# Front and rear plinth for floor-standing enclosures

## Who needs it
- Switchgear builders stand cabinets on a raised base so that cables can enter from below.
- They want the front and rear of that base as one kit. A side kit, sold apart, closes the sides.

## Targets
- 20,000 kits a year, works cost at most €30 each.
- 200 mm high and 800 mm wide, as the cabinet; nothing over 5 mm in front of it.
- Kit under 10 kg.
- Carries a 1,300 kg cabinet permanently, with 1.5 against yield.
- Cable opening at least 90 x 550 mm, either at the floor or under the cabinet. One fitter opens it with hand tools, cabinet in place, the other level still closed.
- Option to fasten the closures from inside the locked cabinet.
- Closures take a 300 N shove and IK10; the complete base is IP30.
- Fasteners hidden from the front. Whatever hides them goes on by hand, under 80 N at each end.
- All metal bonded to the cabinet without wires, under 0.1 ohm.
- Indoor switchrooms with mopped floors.

## Must fit
Measured from the cabinet's front and side faces, heights from the floor.
- Cabinet: M12 screws from above, 62.5 mm in from both faces.
- Floor: at each corner an M12 anchor set from outside, or an M10 from inside.
- Side panels: seat 80 mm behind the front; M6 screws 14.5 mm in from the side, 50 and 150 mm up; backstop 26.5 mm in.
- Side trim: openings 17 x 14 mm at top and bottom, starting 25 and 60 mm from the front.
- Neighbouring plinths: M10 bolts 55 mm back at 25, 75, 125 and 175 mm up, and 15 mm back at 50 and 150 mm.
- Accessories: 5 mm holes at 25 mm pitch.

## Maker
An enclosure factory with laser cutting, roll forming, presses, brakes, welding and a powder line. Suppliers machine, cast, extrude, and mould plastics and rubber.

# The design

## What the cabinet and the cables ask

The cabinet weighs 1,300 x 9.81 = 12,750 N, or 3.19 kN on each of four corners. That assumes a level floor.

The cables ask for two openings of 90 mm within a height of 200 mm. Only 20 mm is left for anything fixed across the front. So I keep the load off the front and take it down at the corners.

| Choice | Option | Result |
|---|---|---|
| Carrying | Frame with beams 30 mm deep at top and bottom | Leaves 140 mm, or 70 mm a level: too low |
| | **Four posts, nothing loaded between them** | The whole height can open |
| Closing | One panel of full height | Opening one level opens both |
| | **Two stacked panels** | Each comes out alone |
| Post | Closed 80 x 80 x 2.5 tube with end plates | 1.44 kg each; with 4.5 kg of panels the kit reaches 10.3 kg, and the anchor can't be reached |
| | Three folded pieces welded together | 240,000 pieces a year to fixture |
| | **One folded blank, open at the front** | About 0.9 kg each, and room for tools |
| Hiding the screws | Steel cap with two screws | 160,000 more screws a year, and their heads show |
| | **Moulded snap-on cover** | No fasteners |

## One post for four places

The cost aim argues against left and right posts with a die for each. I make the post's working features symmetric about mid-height, so a left post turned over is a right one. Both end plates therefore get an M12 nut, an anchor hole and a lug.

The side kit fixes the post's depth at 80 mm. Its width must hold the cabinet nut: 62.5 mm to the screw, 11 mm to the nut's corners and 2.5 mm of wall make 76 mm. I use 80 mm, which gives front and side panels the same seat.

The weight leaves the upper plate by three walls. One is the side wall, stiffened by an upright rib 2.5 mm high. The trim openings leave it two necks, 25 and 18 mm wide. If they took the whole load, the mean stress would be 3,190 / (43 x 2.5) = 30 MPa. Bending adds more; I estimate 115 MPa in all. S235 with a factor of 1.5 allows 235 / 1.5 = 157 MPa. The second path is the panel wall, which stands on the lower plate. The third is its flange at the back, which bears on both plates.

The blank has ten folds. Its edges meet at the back and at the foot, where nine short MIG seams, 177 mm in all, join them into one frame. Eight are laid through the open front. The ninth fills the groove under the foot's heel.

## Holding cabinet and floor

The M12 weld nut lies under the upper plate. The cabinet screw pulls it against the steel, so its welds only stop it turning.

The outside anchor has a 14 mm hole, 33 mm from both outer faces, with room for a 37 mm washer. The inside anchor uses a lug that reaches 24 mm behind the post, with a 16 x 11 mm slot. The slot leaves only 5 mm of the lug's 21 mm width, so the lug takes sliding loads and is no handle.

## Panels that come out and go back

A flat strip 99 x 1.5 mm would see 48,000 N mm / 37 mm³ = 1,300 MPa under the 300 N shove. Flanges of 20 mm with 7 mm returns raise the section modulus to about 616 mm³ and bring the stress down to 78 MPa. DC01 is taken to yield at 140 MPa.

Two screws alone would let a panel turn about their line. So each post has a lip 10 mm wide, and the panel's turned-in end stops lie flat on it.

The panel is 639.2 mm long in a 640 mm opening. That leaves 0.4 mm at each end, of which two coats of powder take up to 0.2 mm. The screws enter from inside the post. Their slots are 9 mm high, so an M6 screw still starts with the panel 1.5 mm high or low. That covers an upper panel resting on a lower one that rests on the floor or, where the posts are shimmed, on the same shims, which reach 10 mm past the post.

For the locked option, the same screws are driven from inside the cabinet instead, through 9 mm slots in the panel's end flanges into two nuts pressed into each post. Cage nuts would need room for their tabs in the panel's end gap, where powder leaves 0.2 mm, less than their spring steel. A pressed nut ends within the post's sheet. The side seat keeps square holes for cage nuts, should the side kit's panels leave room for the tabs.

## Covers between floor and cabinet

Once the plinth is installed, both ends of the post are covered. The clips therefore need their own room. Two straps at each end of the post are sunk by 3.5 mm. A tongue on the cover enters each hollow and a hook passes inside the strap. The cover is 2.5 mm thick at its crown, within the 5 mm allowed.

The clips sit 2.5 mm off the cover's middle. If it is held upside down and moved across to meet the straps, two pips stand on the side wall and keep it from latching. An arrow on the face shows the right way.

## Making 80,000 of each

| Piece | Material | Process | What it asks of the shape |
|---|---|---|---|
| Post, 4 | S235, 2.5 mm | Progressive die, MIG seams, powder | One thickness, reliefs at flange ends, an open face |
| Panel, 4 | DC01, 1.5 mm | Progressive die, long edges on the brake, powder | Notched corners, flanges long enough to fold |
| Cover, 4 | ABS | Injection moulding | Even wall, 1 degree draft, side cores for the barbs |
| M12 weld nut, 8 | Mild steel | Bought, projection welded | Access through the open face |
| M6 clinch nut, 16 | Steel | Bought, pressed in | 8.7 mm hole, near the post's open face |
| M6 x 12 screw, 8 | Zinc-plated steel | Bought | Serrated flange |
| Shim, 9 | Glass-epoxy laminate, 0.5 mm | Bought, punched | Slots open at the back, to pass both anchors |

Ten folds on 80,000 posts would be 800,000 brake strokes a year, which pays for the die. Roll forming suits the panel's long edges but can't make its end flanges.

The screws' teeth cut through the post's powder, or the panel's when driven from inside, and the nuts sit in bare sheet with their threads masked. This bonds each panel to its posts. The M12 screws bond the posts to the cabinet.

## From blank to switchroom

1. Clamp the post square and to height, weld its seams, then its two nuts.
2. Press the M6 nuts into the panels and, through the open face, into the posts. Coat posts and panels.
3. Stand two posts in a fixture, one turned over. Put both panels in from outside and drive four screws through the open posts.
4. Pack two such frames with four loose covers and the shims.
5. On site, shim the posts, then fit the side panels, anchors, cabinet and cables. The covers go on last.

## Check against the brief

The model that follows still lacks the smaller windows. They hold up its release.

| Target | Verdict |
|---|---|
| 200 x 800 mm; 5 mm in front | Met: 200 x 800 mm; 2.5 mm |
| Under 10 kg | Met as drawn: 8.7 kg, calculated; the smaller windows must add less than 1.3 kg |
| 1,300 kg, 1.5 against yield | To be tested; estimate 115 MPa against 157 |
| Opening 90 x 550 mm | Met: at least 99 mm high at the slots' limits, 620 mm between the lips |
| Opened by one fitter, cabinet in place | Met: two covers, two screws |
| Fastening from inside | Met: the same eight screws, driven with a hex key from inside into the posts' nuts |
| 300 N shove | Panels met in bending along their length, 78 MPa; local denting and the covers to be tested |
| IK10 | To be tested |
| IP30 | To be tested with a probe, on three shims a post; with the lower panels let down onto them, the gap at the floor is 1.5 mm, and the panels' other height gaps total 2 mm, even if all gather in one place |
| Hidden fasteners | Met with the covers on |
| Under 80 N an end | To be tested; estimate 12 to 30 N |
| Bonding under 0.1 ohm | To be tested |
| Mopped floors | Powder coat, to be tested |
| Cabinet, floor, side kit, neighbours, accessories | Met: holes and seats at the given places |
| €30 | Not costed: parts, tooling, welding and coating must be priced before release; served by one post for all places, die-made steel and covers without screws |

The weak spots that remain:
- **Side loads.** The posts' windows and openings weaken them sideways. I estimate first yield at about 0.5 kN a post, so a loaded cabinet must not be shoved along on its plinth. Since someone will, this is a miss: the blank must keep more steel in the windows of both the back and the panel wall, until the cabinet slides before a post yields. How much has to be worked out and tested.
- **Uneven floors.** If two posts carry everything, the estimated 115 MPa doubles to about yield. The installer must shim, so the kit brings nine shims of 0.5 mm to slide under the posts: none under the highest, up to three under each of the others. Steel ones would lie unbonded under the powder and rust under the mop, so they are laminate. Steps of 0.5 mm can leave 0.25 mm under the last post; whether the cabinet gives enough to close that has to be tested. The shims widen the gap at the floor, so a floor that asks for more than 1.5 mm must be levelled first. That leaves 1 mm for hollows between the posts before the IP30 probe of 2.5 mm gets in.
- **The lug.** Lifting by it with 100 N at the tip gives 100 x 11.5 / 5.2 = 221 MPa beside the slot. Yield is 235 MPa, so a slightly harder pull bends it. Frames must be lifted by their posts. The upper lug hangs over the lower one, so from inside a standing cabinet the M10's hole would slant by about 9 degrees. An anchor needs it square: drill before the cabinet stands, with a long 10 mm bit through both lugs' slots.
- **The hooks.** They stay slightly bent when seated, so the ABS relaxes and their pull on the cover fades. How much hold is left after years in a warm switchroom has to be worked out before release; if it is too little, the barbs must be deeper than their 0.7 mm.

design.py (build123d, millimetres) builds the pieces and their assembly, and ends with product, the parts list, where each made piece names the folder of its shop programs. Its other words: bodies: what moves as one, the first standing still; joins: how the copies of a body hold; order: each copy with the way it comes from, and how far; stands: false if it is held, hung or bolted down; mounted: what a wall, door or bench holds; beside: lies by the product; part_of: the larger machine; carries: the load of its use; yearly: how many are made in a year; spec: the ratings, loads, sizes and flows of such a product; tools: tool points with their payload.

FILE: design.py
"""Front and rear plinth kit for a floor-standing enclosure, as delivered: two screwed frames, four loose covers and nine shims."""
from math import radians, tan

from build123d import *


WIDTH, HEIGHT = 800, 200
SPREAD = 333  # over both frames, as they stand without a side kit
COVER_ASIDE = (250, 138)  # how far a frame's two covers stand from their seats; at 0 they are clipped on

# Corner: one blank, wrapped into a column. x runs inward from the side wall, y back from the open face, z from mid-height.
CORNER, SHEET, BEND_R = 80, 2.5, 2.5
EDGE_R, RELIEF = 1.5, 3
SEAM = 0.4  # root gap of the welds between the flanges of the back wall
ANCHOR_AT, ANCHOR_D = 33, 14  # fixture hole of a floor anchor M12
NUT_AT = 62.5  # cabinet screw M12; a weld nut, as collars are tapped to M8 only
SLOT_L, SLOT_W, SLOT_AT, SLOT_ROWS = 17, 3, 36, (18.5, 62.5)
LUG_X, LUG_W, LUG_OUT, LUG_R = 60, 21, 24, 3  # lies flat on floor or cabinet and takes shear only; it is no handle
LUG_SLOT, LUG_SLOT_Y = (16, 11), 92.5  # floor anchor M10, ISO 273 medium, drilled square through both lugs before the cabinet stands
STRAP_L, STRAP_W, STRAP_PITCH = 20, 7, 35
STRAP_X = 37.5  # middle of the pair; the outer strap keeps two thicknesses from the bend
STRAP_H = 3.5  # as deep as a strap of this length stretches
RIB_Y, RIB_L, RIB_W, RIB_H = 35, 156, 6, 2.5  # sizes of the rib's floor
BAY_D, BAY_COLUMNS = 11, ((15, 100, 2), (55, 50, 4))  # y, pitch, count: for the panel screws' key and for baying
NOTCH_Y, NOTCH_W, NOTCH_H = 25, 17, 14  # for the clips of the side kit's cover
EYE_Z, EYE_W, EYE_D = 70, 8, 3
EYE_Y = 70.5  # the eyes end where the bend begins
FIX_AT, FIX_D = 14.5, 6.6  # panel screws M6, ISO 273 medium
FIX_SLOT = (9, 7)  # under the screws' heads: a panel that rests on the floor or on its fellow still takes its screws
CAGE, CAGE_PITCH, CAGE_END = 8.5, 56, (29, 85)  # square holes for M6 cage nuts, 8.3 once coated
ROW_AT, ROW_D, ROW_PITCH, ROW_COUNT = 67.5, 5, 25, 7
WINDOW_FROM, WINDOW_TO, WINDOW_H = 22, 58, 155
STOP_AT, LIP_OUT, LIP_L = 26.5, 10, 148  # the lip, on whose face the panels' stops lie
FOOT_W, FOOT_SPAN = 15, (12, 50)  # stands on the lower plate; the groove under its heel takes the closing weld
WELD_SIZE = 2.5  # a fillet's leg, a groove weld's throat

# Panel
PANEL_T, PANEL_R, PANEL_GAP = 1.5, 1, 1
FLANGE, RETURN, END_FLANGE = 20, 7, 23
END_GAP = 0.4  # to each corner, for two coats of powder and the bends' scatter; the screw draws the rest shut
STOP_H = 48  # the end flange's turned-in tip, which leads the panel in and seats it on the lip
EAR = 2  # the long flanges run on over the end bends and shut the panel's corners to IP30

# Cover
COVER_W, COVER_H, COVER_T, COVER_EDGE = 80, 198, 2.5, 1.9
CLIP_W, CLIP_L, HOOK_T, TAPER, LAND = 12, 11, 1.2, 0.1, 0.7  # hook and tongue, without ribs
TONGUE_L, TONGUE_T = 6.5, 1.6
LEAD, SIDE_LEAD = 2.5, 3  # chamfers under the tongue's tip and at its sides
BARB, BARB_ANGLE = 0.7, 55  # its back slopes: it draws the cover on, and lets go when prised
PRELOAD = 0.1  # how far the bare strap holds the seated hook aside; the powder adds 0.25
PLAY = 0.35  # over and under the bare strap
PIP_X, PIP_D = 34.5, 2.5
PIP_H = 5  # upside down, the pips stand on the side wall and keep the barbs from catching
PRY_Z, PRY_W, PRY_IN, PRY_H = 84, 10, 6, 0.9  # notches for a screwdriver, in the back's inner edge
ARROW_X, ARROW_R, ARROW_FLOOR = -31, 9, 1.8  # sunk in the face; it points to the panels
DRAFT, RECESS_DRAFT, ROOT_R = 1, 10, 0.35

# Bought
SCREW_D, SCREW_L, HEAD_D, HEAD_H, RIM_H, DOME_D, KEY = 6, 12, 13.6, 3.3, 1.2, 10, 4  # ISO 7380-2
TEETH, TOOTH_L, TOOTH_W, TOOTH_H = 24, 2.5, 0.6, 0.25  # under the flange: they cut the powder and earth the panel
NUT_D, NUT_AF, NUT_H, PILOT_D, PILOT_H = 12, 19, 10, 14.8, 1.4  # DIN 929 M12
PILOT_PLAY = 0.1
CLINCH_D, CLINCH_H, SHANK_D, SHANK_H = 11, 4, 8.7, 0.9  # self-clinching nut M6
SHIM_T, SHIM_COUNT = 0.5, 9  # up to three under each post but the highest
SHIM_PITCH, SHIM_ASIDE = 100, 20  # only lay them out, in a row behind the rear frame

# Worked out
HALF = HEIGHT / 2
LEVELS = (-HALF / 2, HALF / 2)  # the panels' middles
LOCK_LEVELS = ((CAGE_PITCH - HALF) / 2, (HALF - CAGE_PITCH) / 2)  # nuts for panels that are screwed from inside the cabinet
FOLD = BEND_R + SHEET  # outside radius
FLAT_END, FLAT_TOP = CORNER - FOLD, HALF - FOLD  # where the bends begin
BAND = FLAT_END - RELIEF
SEAT_TOP = HALF - NOTCH_H
APRON_END = LUG_X - LUG_W / 2 - RELIEF
LIP_AT, LIP_FLAT = STOP_AT - BEND_R, LIP_OUT - BEND_R
COVER_X = CORNER / 2  # fitted, it lies on all four edges of the open face
CLIP_X = STRAP_X - COVER_X  # off the cover's middle, so that it pushes straight onto the straps
STRAPS = [(STRAP_X + side * STRAP_PITCH / 2, STRAP_W / 2) for side in (-1, 1)]
SIDE_SPANS = [(0, NOTCH_Y), (NOTCH_Y + NOTCH_W, NOTCH_Y + STRAP_PITCH)]
EYE_LOW, EYE_HIGH = EYE_Z - EYE_W / 2 - RELIEF, EYE_Z + EYE_W / 2 + RELIEF
SEAT_SPANS = [(-SEAT_TOP, -EYE_HIGH), (-EYE_LOW, EYE_LOW), (EYE_HIGH, SEAT_TOP)]
UPRIGHT_SPAN, LIP_SPAN = (SHEET - HALF, FLAT_TOP), (-LIP_L / 2, LIP_L / 2)
PANEL_L, PANEL_H, PANEL_FOLD = WIDTH - 2 * (CORNER + END_GAP), HALF - PANEL_GAP, PANEL_R + PANEL_T
FACE_L, FACE_H = PANEL_L - 2 * PANEL_FOLD, PANEL_H - 2 * PANEL_FOLD
STRAP_Z = HALF - STRAP_H - SHEET  # the strap's underside
HOOK_Z, TONGUE_Z = STRAP_Z - PLAY, STRAP_Z + SHEET + PLAY  # the fork's two faces
SHIM_W, SHIM_L = CORNER + LIP_OUT, CORNER + LUG_OUT  # under the panel's end and the lug as well
LEFT, RIGHT, BOTTOM = (Align.MIN, Align.CENTER), (Align.MAX, Align.CENTER), (Align.CENTER, Align.MIN)

# MIG welds that close the column (kind, from, to), laid in a fixture that holds it square and to height.
# All but the first are reached through the open face, so no bead stands on an outer face
INNER, INNER_TOP = CORNER - SHEET, HALF - SHEET
WELDS = [
    ("flare bevel", *[(CORNER, y, -INNER_TOP) for y in FOOT_SPAN]),  # foot's heel to lower plate, in line with the wall
    *[("fillet", *[(INNER, y, -INNER_TOP) for y in span])
      for span in ((0, FOOT_SPAN[0] - RELIEF), (FOOT_SPAN[1] + RELIEF, BAND))],  # panel wall's edge to lower plate
    *[("fillet", *[(LUG_X + x, INNER, end * INNER_TOP) for x in (-LUG_W / 2, LUG_W / 2)]) for end in (1, -1)],  # upright to lugs
    *[("butt", *[(APRON_END, INNER, end * z) for z in (WINDOW_H / 2, FLAT_TOP)]) for end in (1, -1)],  # aprons to upright
    *[("butt", *[(x, INNER, end * SEAT_TOP) for x in (FOLD, WINDOW_FROM)]) for end in (1, -1)],  # aprons to side seat
]


def tab(start, end, width, radius=EDGE_R):
    """A flange in the flat: square at its root, rounded at its free end."""
    with BuildSketch() as face:
        with Locations(((start + end) / 2, 0)):
            Rectangle(abs(end - start), width)
        fillet(face.vertices().group_by(Axis.X)[-1 if end > start else 0], radius)
    return face.sketch


def panel_fixings():
    """For each of two panels, a screw hole between two cage nut holes."""
    with BuildSketch() as holes:
        with Locations([(FIX_AT, z) for z in LEVELS]):
            Circle(FIX_D / 2)
            with GridLocations(0, CAGE_PITCH, 1, 2):
                Rectangle(CAGE, CAGE)
    return holes.sketch


def window_and_row():
    with BuildSketch() as holes:
        add(tab(WINDOW_FROM, WINDOW_TO, WINDOW_H))
        with Locations((ROW_AT, 0)), GridLocations(0, ROW_PITCH, 1, ROW_COUNT):
            Circle(ROW_D / 2)
    return holes.sketch


def end_plate():
    with BuildSketch() as face:
        Polygon((FOLD, 0), (FLAT_END, 0), (FLAT_END, BAND), (LUG_X, BAND), (LUG_X, FLAT_END), (FOLD, FLAT_END), align=None)
        with Locations((LUG_X, 0)):
            add(tab(BAND, CORNER + LUG_OUT, LUG_W, LUG_R), rotation=90)
        fillet(face.vertices().sort_by_distance((LUG_X + LUG_W / 2, BAND, 0))[0], EDGE_R)
        with Locations((APRON_END + RELIEF / 2, FLAT_END)):
            SlotOverall(2 * RELIEF, RELIEF, rotation=90, mode=Mode.SUBTRACT)
        with Locations((LUG_X, LUG_SLOT_Y)):
            SlotOverall(*LUG_SLOT, mode=Mode.SUBTRACT)
        with Locations((ANCHOR_AT, ANCHOR_AT)):
            Circle(ANCHOR_D / 2, mode=Mode.SUBTRACT)
        with Locations((NUT_AT, NUT_AT)):
            Circle(PILOT_D / 2, mode=Mode.SUBTRACT)
        for row in SLOT_ROWS:
            with Locations(Pos(SLOT_AT, row), Pos(row, SLOT_AT) * Rot(Z=90)):
                SlotOverall(SLOT_L, SLOT_W, mode=Mode.SUBTRACT)
    return face.sketch


def side_wall():
    with BuildSketch() as face:
        Rectangle(FLAT_END, FLAT_TOP, align=Align.MIN)
        with Locations((NOTCH_Y, SEAT_TOP), (NOTCH_Y + STRAP_PITCH, SEAT_TOP)):
            RectangleRounded(NOTCH_W, NOTCH_H, EDGE_R, align=Align.MIN, mode=Mode.SUBTRACT)
        with Locations((EYE_Y, EYE_Z)):
            Rectangle(EYE_W, EYE_HIGH - EYE_LOW, align=LEFT, mode=Mode.SUBTRACT)
            with GridLocations(0, EYE_W + RELIEF, 1, 2):
                Circle(RELIEF / 2, mode=Mode.SUBTRACT)
            Circle(EYE_W / 2)
            Circle(EYE_D / 2, mode=Mode.SUBTRACT)
        mirror(about=Plane.XZ)
        for y, pitch, count in BAY_COLUMNS:
            with Locations((y, 0)), GridLocations(0, pitch, 1, count):
                Circle(BAY_D / 2, mode=Mode.SUBTRACT)
    return face.sketch


def panel_wall():
    foot_from, foot_to = FOOT_SPAN
    with BuildSketch() as face:
        with Locations((0, UPRIGHT_SPAN[0])):
            Rectangle(FLAT_END, UPRIGHT_SPAN[1] - UPRIGHT_SPAN[0], align=Align.MIN)
        add(window_and_row(), mode=Mode.SUBTRACT)
        with Locations([(FIX_AT, z) for z in LOCK_LEVELS]):
            Circle(SHANK_D / 2, mode=Mode.SUBTRACT)
        with Locations([(FIX_AT, z) for z in LEVELS]):
            SlotOverall(*FIX_SLOT, rotation=90, mode=Mode.SUBTRACT)
        with Locations((WINDOW_FROM, 0)):  # root of the lip
            Rectangle(LIP_AT - WINDOW_FROM, LIP_L, align=LEFT)
        with Locations((CAGE_END[0], 0)), GridLocations(0, 2 * CAGE_END[1], 1, 2):
            Rectangle(CAGE, CAGE, mode=Mode.SUBTRACT)
        with Locations(((foot_from + foot_to) / 2, SHEET - FLAT_TOP)):  # room for the foot's bend
            Rectangle(foot_to - foot_from, FOLD, align=(Align.CENTER, Align.MAX), mode=Mode.SUBTRACT)
        with Locations((foot_from - RELIEF / 2, SHEET - HALF), (foot_to + RELIEF / 2, SHEET - HALF)):
            SlotOverall(2 * (FOLD + RELIEF), RELIEF, rotation=90, mode=Mode.SUBTRACT)
    return face.sketch


def side_seat():
    """The side wall's flange, to which the side kit's panels are screwed."""
    with BuildSketch() as face:
        add(tab(FOLD, WINDOW_FROM - SEAM, 2 * SEAT_TOP))
        with Locations((FOLD, 0)):
            Rectangle(LIP_AT - FOLD, LIP_L, align=LEFT)
            with GridLocations(0, 2 * EYE_Z, 1, 2):
                SlotOverall(EYE_HIGH - EYE_LOW, RELIEF, rotation=90, mode=Mode.SUBTRACT)
        add(panel_fixings(), mode=Mode.SUBTRACT)
    return face.sketch


def upright():
    """The panel wall's flange; its ends bear on the roots of the lugs."""
    with BuildSketch() as face:
        add(tab(FLAT_END, APRON_END + SEAM, HEIGHT - 2 * SHEET))
        add(window_and_row(), mode=Mode.SUBTRACT)
        with Locations((FLAT_END, FLAT_TOP)):
            RectangleRounded(2 * RELIEF, FOLD, EDGE_R, align=BOTTOM, mode=Mode.SUBTRACT)
    return face.sketch


def apron():
    """The end plate's flange, stepped round the side seat."""
    step, low = SEAT_TOP + SEAM, WINDOW_H / 2
    with BuildSketch() as face:
        Polygon((FOLD, FLAT_TOP), (FOLD, step), (WINDOW_FROM, step), (WINDOW_FROM, low), (APRON_END, low), (APRON_END, FLAT_TOP), align=None)
        fillet(face.vertices().filter_by_position(Axis.Y, 0, step + SEAM), EDGE_R)
        with Locations(CAGE_END):
            Rectangle(CAGE, CAGE, mode=Mode.SUBTRACT)
    return face.sketch


def lip():
    return tab(0, LIP_FLAT, LIP_L)


def foot():
    return tab(0, FOLD - FOOT_W, FOOT_SPAN[1] - FOOT_SPAN[0])


def bend(plane, centre, start, span, radius=BEND_R, thickness=SHEET):
    """A right-angle bend about centre, from the angle start on, over span along the plane's normal."""
    with BuildPart() as part:
        with BuildSketch(plane.offset(min(span))), Locations(Pos(*centre) * Rot(Z=start)):
            Circle(radius + thickness)
            Circle(radius, mode=Mode.SUBTRACT)
            Rectangle(radius + thickness, radius + thickness, align=Align.MIN, mode=Mode.INTERSECT)
        extrude(amount=max(span) - min(span))
    return part.part


def strap():
    """Section of a strap, slit from the end plate's edge and sunk on ramps of 45 degrees."""
    half, mitre = STRAP_L / 2, SHEET / 2 * tan(radians(45 / 2))
    middle = [(0, -STRAP_H, 0), (half - STRAP_H, -STRAP_H, mitre), (half, 0, mitre), (half + SHEET, 0, 0)]
    with BuildSketch() as section:
        Polygon(*[(x + side * shift, z - side * SHEET / 2) for side in (1, -1) for x, z, shift in middle[::side]], align=None)
        fillet(section.vertices().filter_by_position(Axis.X, mitre, half + SHEET / 2), EDGE_R)
        mirror(about=Plane.YZ)
    return section.sketch


def corner_end():
    """The upper end plate with its straps, its apron and its bends to the side wall."""
    with BuildPart() as part:
        with BuildSketch(Plane.XY.offset(HALF)):
            add(end_plate())
            with Locations(STRAPS):
                Rectangle(STRAP_L + 2 * SHEET, STRAP_W, mode=Mode.SUBTRACT)
        extrude(amount=-SHEET)
        with BuildSketch(Plane.XZ), Locations([(x, HALF - SHEET / 2) for x, _ in STRAPS]):
            add(strap())
        extrude(amount=STRAP_W, dir=(0, 1, 0))
        extrude(Plane.XZ.offset(-CORNER) * apron(), SHEET, dir=(0, -1, 0))
        add(bend(Plane.YZ, (FLAT_END, FLAT_TOP), 0, (FOLD, APRON_END)))
        add([bend(Plane.ZX, (FLAT_TOP, FOLD), 270, span) for span in SIDE_SPANS])
    return part.part


def rib(x):
    """One skin of the rib, rising at 45 degrees from the face at x."""
    with BuildPart() as part:
        with BuildSketch(Plane.YZ.offset(x)), Locations((RIB_Y, 0)):
            SlotOverall(RIB_L + 2 * RIB_H, RIB_W + 2 * RIB_H, rotation=90)
        extrude(amount=RIB_H, taper=45)
        fillet(part.edges().group_by(Axis.X)[-1], EDGE_R)
    return part.part


def make_corner():
    with BuildPart() as part:
        # Ribbed side wall with both end plates
        extrude(Plane.YZ * side_wall(), SHEET, dir=(1, 0, 0))
        add(rib(SHEET))
        add(rib(0), mode=Mode.SUBTRACT)
        end = add(corner_end())
        mirror(end, Plane.XY)
        # Seat and lip for the side panels
        add([bend(Plane.XY, (FOLD, FLAT_END), 90, span) for span in SEAT_SPANS])
        extrude(Plane.XZ.offset(-CORNER) * side_seat(), SHEET, dir=(0, -1, 0))
        add(bend(Plane.XY, (LIP_AT, CORNER + BEND_R), 270, LIP_SPAN))
        extrude(Pos(LIP_AT + BEND_R, CORNER + BEND_R) * (Plane.YZ * lip()), SHEET, dir=(1, 0, 0))
        # Panel wall, folded down from the upper plate, with its lip and upright
        add(bend(Plane.ZX, (FLAT_TOP, FLAT_END), 0, (0, BAND)))
        extrude(Plane.YZ.offset(CORNER) * panel_wall(), SHEET, dir=(-1, 0, 0))
        add(bend(Plane.XY, (CORNER + BEND_R, LIP_AT), 90, LIP_SPAN))
        extrude(Pos(CORNER + BEND_R, LIP_AT + BEND_R) * (Plane.XZ * lip()), SHEET, dir=(0, 1, 0))
        add(bend(Plane.XY, (FLAT_END, FLAT_END), 0, UPRIGHT_SPAN))
        extrude(Plane.XZ.offset(-CORNER) * upright(), SHEET, dir=(0, -1, 0))
        # The lower plate runs under the whole wall, whose edge and foot bear on it and are welded to it
        with Locations((FLAT_END, 0, -HALF)):
            Box(FOLD, BAND, SHEET, align=Align.MIN)
        add(bend(Plane.ZX, (SHEET - FLAT_TOP, FLAT_END), 90, FOOT_SPAN))
        extrude(Pos(FLAT_END, sum(FOOT_SPAN) / 2, SHEET - HALF) * foot(), SHEET, dir=(0, 0, 1))
    return part.part


def make_panel():
    """A lipped channel along x with its face on y = 0, closed by two end flanges."""
    with BuildPart() as part:
        with BuildSketch(Plane.YZ):
            RectangleRounded(FLANGE, PANEL_H, PANEL_FOLD, align=LEFT)
            offset(amount=-PANEL_T, mode=Mode.SUBTRACT)
            with Locations((FLANGE, 0)):
                Rectangle(FLANGE, PANEL_H - 2 * RETURN, mode=Mode.SUBTRACT)
        extrude(amount=FACE_L / 2)
        # Ears
        with Locations((FACE_L / 2, FLANGE / 2, (PANEL_H - PANEL_T) / 2)):
            ear = Box(2 * EAR, FLANGE - 2 * PANEL_FOLD, PANEL_T)
        mirror(ear, Plane.XY)
        # End flange with its stop
        add(bend(Plane.XY, (FACE_L / 2, PANEL_FOLD), 270, (-FACE_H / 2, FACE_H / 2), PANEL_R, PANEL_T))
        add(bend(Plane.XY, (FACE_L / 2, STOP_AT - PANEL_FOLD), 0, (-STOP_H / 2, STOP_H / 2), PANEL_R, PANEL_T))
        extrude(Pos(FACE_L / 2, STOP_AT) * (Plane.XZ * tab(0, PANEL_FOLD - RETURN, STOP_H)), PANEL_T, dir=(0, -1, 0))
        with BuildSketch(Plane.YZ.offset(PANEL_L / 2 - PANEL_T)):
            add(tab(PANEL_FOLD, END_FLANGE, FACE_H, LUG_R))
            with Locations((END_FLANGE, 0)):
                Rectangle(STOP_AT - PANEL_FOLD - END_FLANGE, STOP_H, align=LEFT)
            with Locations((FIX_AT, 0)):
                Circle(SHANK_D / 2, mode=Mode.SUBTRACT)
                with GridLocations(0, CAGE_PITCH, 1, 2):
                    SlotOverall(*FIX_SLOT, rotation=90, mode=Mode.SUBTRACT)
        extrude(amount=PANEL_T)
        mirror(about=Plane.YZ)
    return part.part


def fork_gap():
    """Section of the room between hook and tongue. Its mouth flares, and the barb's back reaches into the strap's rear edge."""
    slope, mouth = tan(radians(BARB_ANGLE)), TONGUE_Z + TONGUE_T - TAPER - LAND
    barb = [(STRAP_W + (z - STRAP_Z - PRELOAD) / slope, z) for z in (HOOK_Z, STRAP_Z + BARB)]
    with BuildSketch() as section:
        Polygon((0, HOOK_Z), *barb, (CLIP_L, HOOK_Z - HOOK_T + TAPER + LAND), (CLIP_L, mouth),
                (TONGUE_L, mouth), (TONGUE_L - LEAD, TONGUE_Z), (0, TONGUE_Z), align=None)
    return section.sketch


def clip():
    """A fork round a strap: a tongue lies in its hollow, and a sprung hook passes inside it and presses on its rear edge."""
    low, high = HOOK_Z - HOOK_T, TONGUE_Z + TONGUE_T
    with BuildPart() as part:
        with BuildSketch(Plane.YZ):
            Polygon((0, low), (CLIP_L, low + TAPER), (CLIP_L, TONGUE_Z), (TONGUE_L, TONGUE_Z), (TONGUE_L, high - TAPER), (0, high), align=None)
            add(fork_gap(), mode=Mode.SUBTRACT)
        extrude(amount=CLIP_W / 2, both=True)
        with BuildSketch(Plane.XY.offset(TONGUE_Z)), Locations((0, TONGUE_L)), GridLocations(CLIP_W, 0, 2, 1):
            RegularPolygon(SIDE_LEAD, 4)
        extrude(amount=TONGUE_T, mode=Mode.SUBTRACT)
        with BuildSketch(Plane.ZX):  # draft on the fork's sides
            Rectangle(2 * HEIGHT, CLIP_W)
        extrude(amount=CLIP_L, taper=DRAFT, mode=Mode.INTERSECT)
    return part.part


def pry_notches():
    with BuildPart() as part:
        with BuildSketch(Plane.XZ), Locations((COVER_W / 2, 0)), GridLocations(0, 2 * PRY_Z, 1, 2):
            RectangleRounded(2 * PRY_IN, PRY_W, EDGE_R)
        extrude(amount=PRY_H, taper=RECESS_DRAFT)
    return part.part


def make_cover():
    """A slightly crowned plate with its back on y = 0."""
    half = COVER_W / 2
    with BuildPart() as part:
        with BuildSketch():
            with BuildLine():
                Polyline((-half, -COVER_EDGE), (-half, 0), (half, 0), (half, -COVER_EDGE))
                ThreePointArc((half, -COVER_EDGE), (0, -COVER_T), (-half, -COVER_EDGE))
            make_face()
        extrude(amount=COVER_H / 2, both=True)
        draft(part.faces().filter_by(Axis.X) + part.faces().filter_by(Axis.Z), Plane.XZ, DRAFT)
        with Locations((CLIP_X, 0)), GridLocations(STRAP_PITCH, 0, 2, 1), Locations(Rot(), Rot(Y=180)):
            add(clip())
        with BuildSketch(Plane.ZX), Locations((EYE_Z, PIP_X), (-EYE_Z, PIP_X)):
            Circle(PIP_D / 2)
        extrude(amount=PIP_H, taper=DRAFT)
        back = part.faces().filter_by(Axis.Y).sort_by(SortBy.AREA)[-1]
        fillet([edge for root in back.inner_wires() for edge in root.edges()], ROOT_R)
        add(pry_notches(), mode=Mode.SUBTRACT)
        with BuildSketch(Plane.XZ.offset(ARROW_FLOOR)), Locations((ARROW_X, 0)):
            RegularPolygon(ARROW_R, 3)
        extrude(amount=COVER_T - ARROW_FLOOR, taper=-RECESS_DRAFT, mode=Mode.SUBTRACT)
    return part.part


def make_screw():
    with BuildPart() as part:
        with BuildSketch(Plane.XZ):
            with BuildLine():
                Polyline((DOME_D / 4, HEAD_H), (0, HEAD_H), (0, -SCREW_L), (SCREW_D / 2, -SCREW_L), (SCREW_D / 2, 0),
                         (HEAD_D / 2, 0), (HEAD_D / 2, RIM_H), (DOME_D / 2, RIM_H))
                RadiusArc((DOME_D / 4, HEAD_H), (DOME_D / 2, RIM_H), SCREW_D)
            make_face()
        revolve(axis=Axis.Z)
        with BuildSketch(Plane.XY.offset(HEAD_H)):
            RegularPolygon(KEY / 2, 6, major_radius=False)
        extrude(amount=RIM_H - HEAD_H, mode=Mode.SUBTRACT)
        with BuildSketch(), PolarLocations(HEAD_D / 2, TEETH):
            Rectangle(2 * TOOTH_L, TOOTH_W)
        extrude(amount=TOOTH_H, mode=Mode.SUBTRACT)
    return part.part


def make_weld_nut():
    with BuildPart() as part:
        with BuildSketch():
            RegularPolygon(NUT_AF / 2, 6, major_radius=False)
        extrude(amount=NUT_H - PILOT_H)
        with BuildSketch():
            Circle((PILOT_D - PILOT_PLAY) / 2)
        extrude(amount=-PILOT_H)
        Hole(NUT_D / 2)
    return part.part


def make_clinch_nut():
    with BuildPart() as part:
        with BuildSketch():
            Circle(CLINCH_D / 2)
        extrude(amount=CLINCH_H)
        with BuildSketch():
            Circle(SHANK_D / 2)
        extrude(amount=-SHANK_H)
        Hole(SCREW_D / 2)
    return part.part


def make_shim():
    """Slides under a post from the front. Its slots pass both anchors, and its inner edge carries the lower panel's end."""
    with BuildPart() as part:
        with BuildSketch():
            Rectangle(SHIM_W, SHIM_L, align=Align.MIN)
            for x, y, width in ((ANCHOR_AT, ANCHOR_AT, ANCHOR_D), (LUG_X, LUG_SLOT_Y, LUG_SLOT[0])):
                with Locations((x, SHIM_L)):
                    SlotOverall(2 * (SHIM_L - y) + width, width, rotation=90, mode=Mode.SUBTRACT)
        extrude(amount=SHIM_T)
    return part.part


# The rear frame is the front one turned round; a frame's right corner is its left one turned over.
FRAMES = [Rot(Z=turn) * Pos(0, -SPREAD / 2, HALF) for turn in (0, 180)]
POSTS = [frame * Rot(Y=turn) * Pos(-WIDTH / 2, 0, 0) for frame in FRAMES for turn in (0, 180)]
NUTS = [Pos(NUT_AT, NUT_AT) * Rot(X=turn) * Pos(Z=SHEET - HALF) for turn in (0, 180)]
CLINCHES = [frame * Pos(Z=z) * Rot(Y=turn) * Pos(0, FIX_AT, PANEL_T - PANEL_L / 2)
            for frame in FRAMES for z in LEVELS for turn in (90, -90)]  # in the panels
CLINCHES += [post * Pos(CORNER - SHEET, FIX_AT, z) * Rot(Y=-90) for post in POSTS for z in LOCK_LEVELS]  # in the corners

if __name__ == "__main__":
    corner, panel, cover = make_corner(), make_panel(), make_cover()
    screw, nut, clinch, shim = make_screw(), make_weld_nut(), make_clinch_nut(), make_shim()
    assembly = Compound(children=[
        *[post * corner for post in POSTS],  # Corner
        *[post * seat * nut for post in POSTS for seat in NUTS],  # Weld nut
        *[frame * Pos(Z=z) * panel for frame in FRAMES for z in LEVELS],  # Panel
        *[seat * clinch for seat in CLINCHES],  # Clinch nut
        *[post * Pos(CORNER - SHEET, FIX_AT, z) * Rot(Y=-90) * screw for post in POSTS for z in LEVELS],  # Screw
        *[post * Pos(COVER_X - aside, 0) * cover for post, aside in zip(POSTS, 2 * COVER_ASIDE)],  # Cover
        *[Pos((n - SHIM_COUNT / 2) * SHIM_PITCH, SPREAD / 2 + SHIM_ASIDE) * shim for n in range(SHIM_COUNT)],  # Shim
    ])


def corner_steps(n, out):
    """Once the seams are welded, both weld nuts go in through the open face and are projection welded. Two clinch nuts follow."""
    up = 1 if n % 2 else -1
    nuts = [{"put": [f"Weld nut-{2 * n - 1 + k}"], "path": [[0, 0, way * NUT_H], [0, out * CORNER, 0]]} for k, way in enumerate((up, -up))]
    locks = [{"put": [f"Clinch nut-{2 * n + k}"], "path": [[up * out * CLINCH_D, 0, 0], [0, out * CORNER, 0]]} for k in (7, 8)]
    return {"group": f"corner {n}", "steps": [{"put": [f"Corner-{n}"]}, *nuts, *locks]}


def panel_steps(n, out):
    """A nut is pressed into each end flange from inside."""
    nuts = [{"put": [f"Clinch nut-{2 * n - 1 + k}"], "path": [[way * CLINCH_D, 0, 0], [0, -out * CORNER, 0]]} for k, way in enumerate((-out, out))]
    return {"group": f"panel {n}", "steps": [{"put": [f"Panel-{n}"]}, *nuts]}


def frame_steps(n, out):
    """Corners n and n + 1, their two panels from outside, and the screws through the corners' open faces."""
    return [
        *[{"put": [f"@corner {k}"], "from": [0, 0, 1], "travel": HEIGHT} for k in (n, n + 1)],
        *[{"put": [f"@panel {k}"], "from": [0, out, 0], "travel": CORNER} for k in (n, n + 1)],
        *[{"put": [f"Screw-{2 * k - 1}", f"Screw-{2 * k}"], "path": [[way * 2 * SCREW_L, 0, 0], [0, out * CORNER, 0]]}
          for k, way in ((n, out), (n + 1, -out))],
    ]


PAINT = "#2d3e34 paint"
CORNERS, COVERS = ([f"{name}-{n}" for n in (1, 2, 3, 4)] for name in ("Corner", "Cover"))
SHIMS = [f"Shim-{n + 1}" for n in range(SHIM_COUNT)]
RATED_N = 12750  # 1300 kg, permanent
product = {
    "name": "Enclosure plinth, front and rear kit, 800 x 200",
    "yearly": 20000,
    "part_of": "floor-standing electrical enclosure",
    "pieces": {
        "Corner": {"folder": "corner", "material": "mild steel S235", "finish": PAINT},
        "Panel": {"folder": "panel", "material": "steel DC01", "finish": PAINT},
        "Cover": {"folder": "cover", "material": "ABS", "finish": "#18181a plastic"},
        "Screw": {"bought": "flanged button head screw M6x12, ISO 7380-2, serrated under the flange",
                  "material": "steel", "finish": "zinc steel", "grams": 4.5,
                  "threads": [{"male": True, "d": SCREW_D, "pitch": 1, "from": [0, 0, 0], "to": [0, 0, -SCREW_L]}]},
        "Clinch nut": {"bought": "CLINCH M6", "material": "steel", "finish": PAINT},
        "Shim": {"bought": "shim 0.5 mm, punched to drawing", "material": "glass-epoxy laminate FR4", "finish": "#c8b878 plastic", "grams": 7.4},
        "Weld nut": {"bought": "hexagon weld nut M12, DIN 929, unplated", "material": "mild steel S235", "finish": PAINT, "grams": 14,
                     "threads": [{"male": False, "d": NUT_D, "pitch": 1.75, "from": [0, 0, -PILOT_H], "to": [0, 0, NUT_H - PILOT_H]}]},
    },
    "bodies": {"plinth": CORNERS},  # two frames, which only floor, cabinet and side kit tie together
    "joins": [
        # Welded on the nuts' own three projections. The seams of each corner join it to itself, and stand under WELDS
        *[[f"Weld nut-{n + 1}", CORNERS[n // 2], "weld"] for n in range(8)],
        # Clinched: the sheet flows into the shank's groove and knurl, which are drawn plain
        *[[f"Clinch nut-{n + 1}", f"Panel-{n // 2 + 1}", "press"] for n in range(8)],
        *[[f"Clinch nut-{n + 9}", CORNERS[n // 2], "press"] for n in range(8)],
    ],
    "order": [
        *[steps(n, out) for steps in (corner_steps, panel_steps) for n, out in ((1, -1), (2, -1), (3, 1), (4, 1))],
        *frame_steps(1, -1), *frame_steps(3, 1),
        {"put": COVERS + SHIMS, "from": [0, 0, 1], "travel": HEIGHT},  # packed loose
    ],
    "stands": False,
    "mounted": CORNERS,  # anchored to the floor
    # The covers come loose, and snap onto the straps once the anchors are tight
    "beside": COVERS + SHIMS,  # the shims slide under the posts before the anchors are set
    "carries": [{"on": [name], "newtons": RATED_N / 4} for name in CORNERS],
    "spec": {
        "size": [None, None, HEIGHT], "grams": 8700, "watts_lost": 0,
        "ip": 30,  # holds only for the whole plinth, with cabinet, covers and side kit on
        "loads": [{"on": name, "newtons": RATED_N / 4, "way": [0, 0, -1]} for name in CORNERS],
        "mates": [*[[f"Weld nut-{n}", f"M{NUT_D}"] for n in (2, 3, 6, 7)],  # cabinet
                  *[[name, f"holes {HALF:g}"] for name in CORNERS],  # side panels
                  *[[name, f"holes {ROW_PITCH}"] for name in CORNERS]],  # accessories, at the cabinet frame's pitch
        "swap": {"pull": [0, -1, 0], "grip": "Panel-1", "release": "two covers, then two screws", "live": False, "tools": True},
    },
}
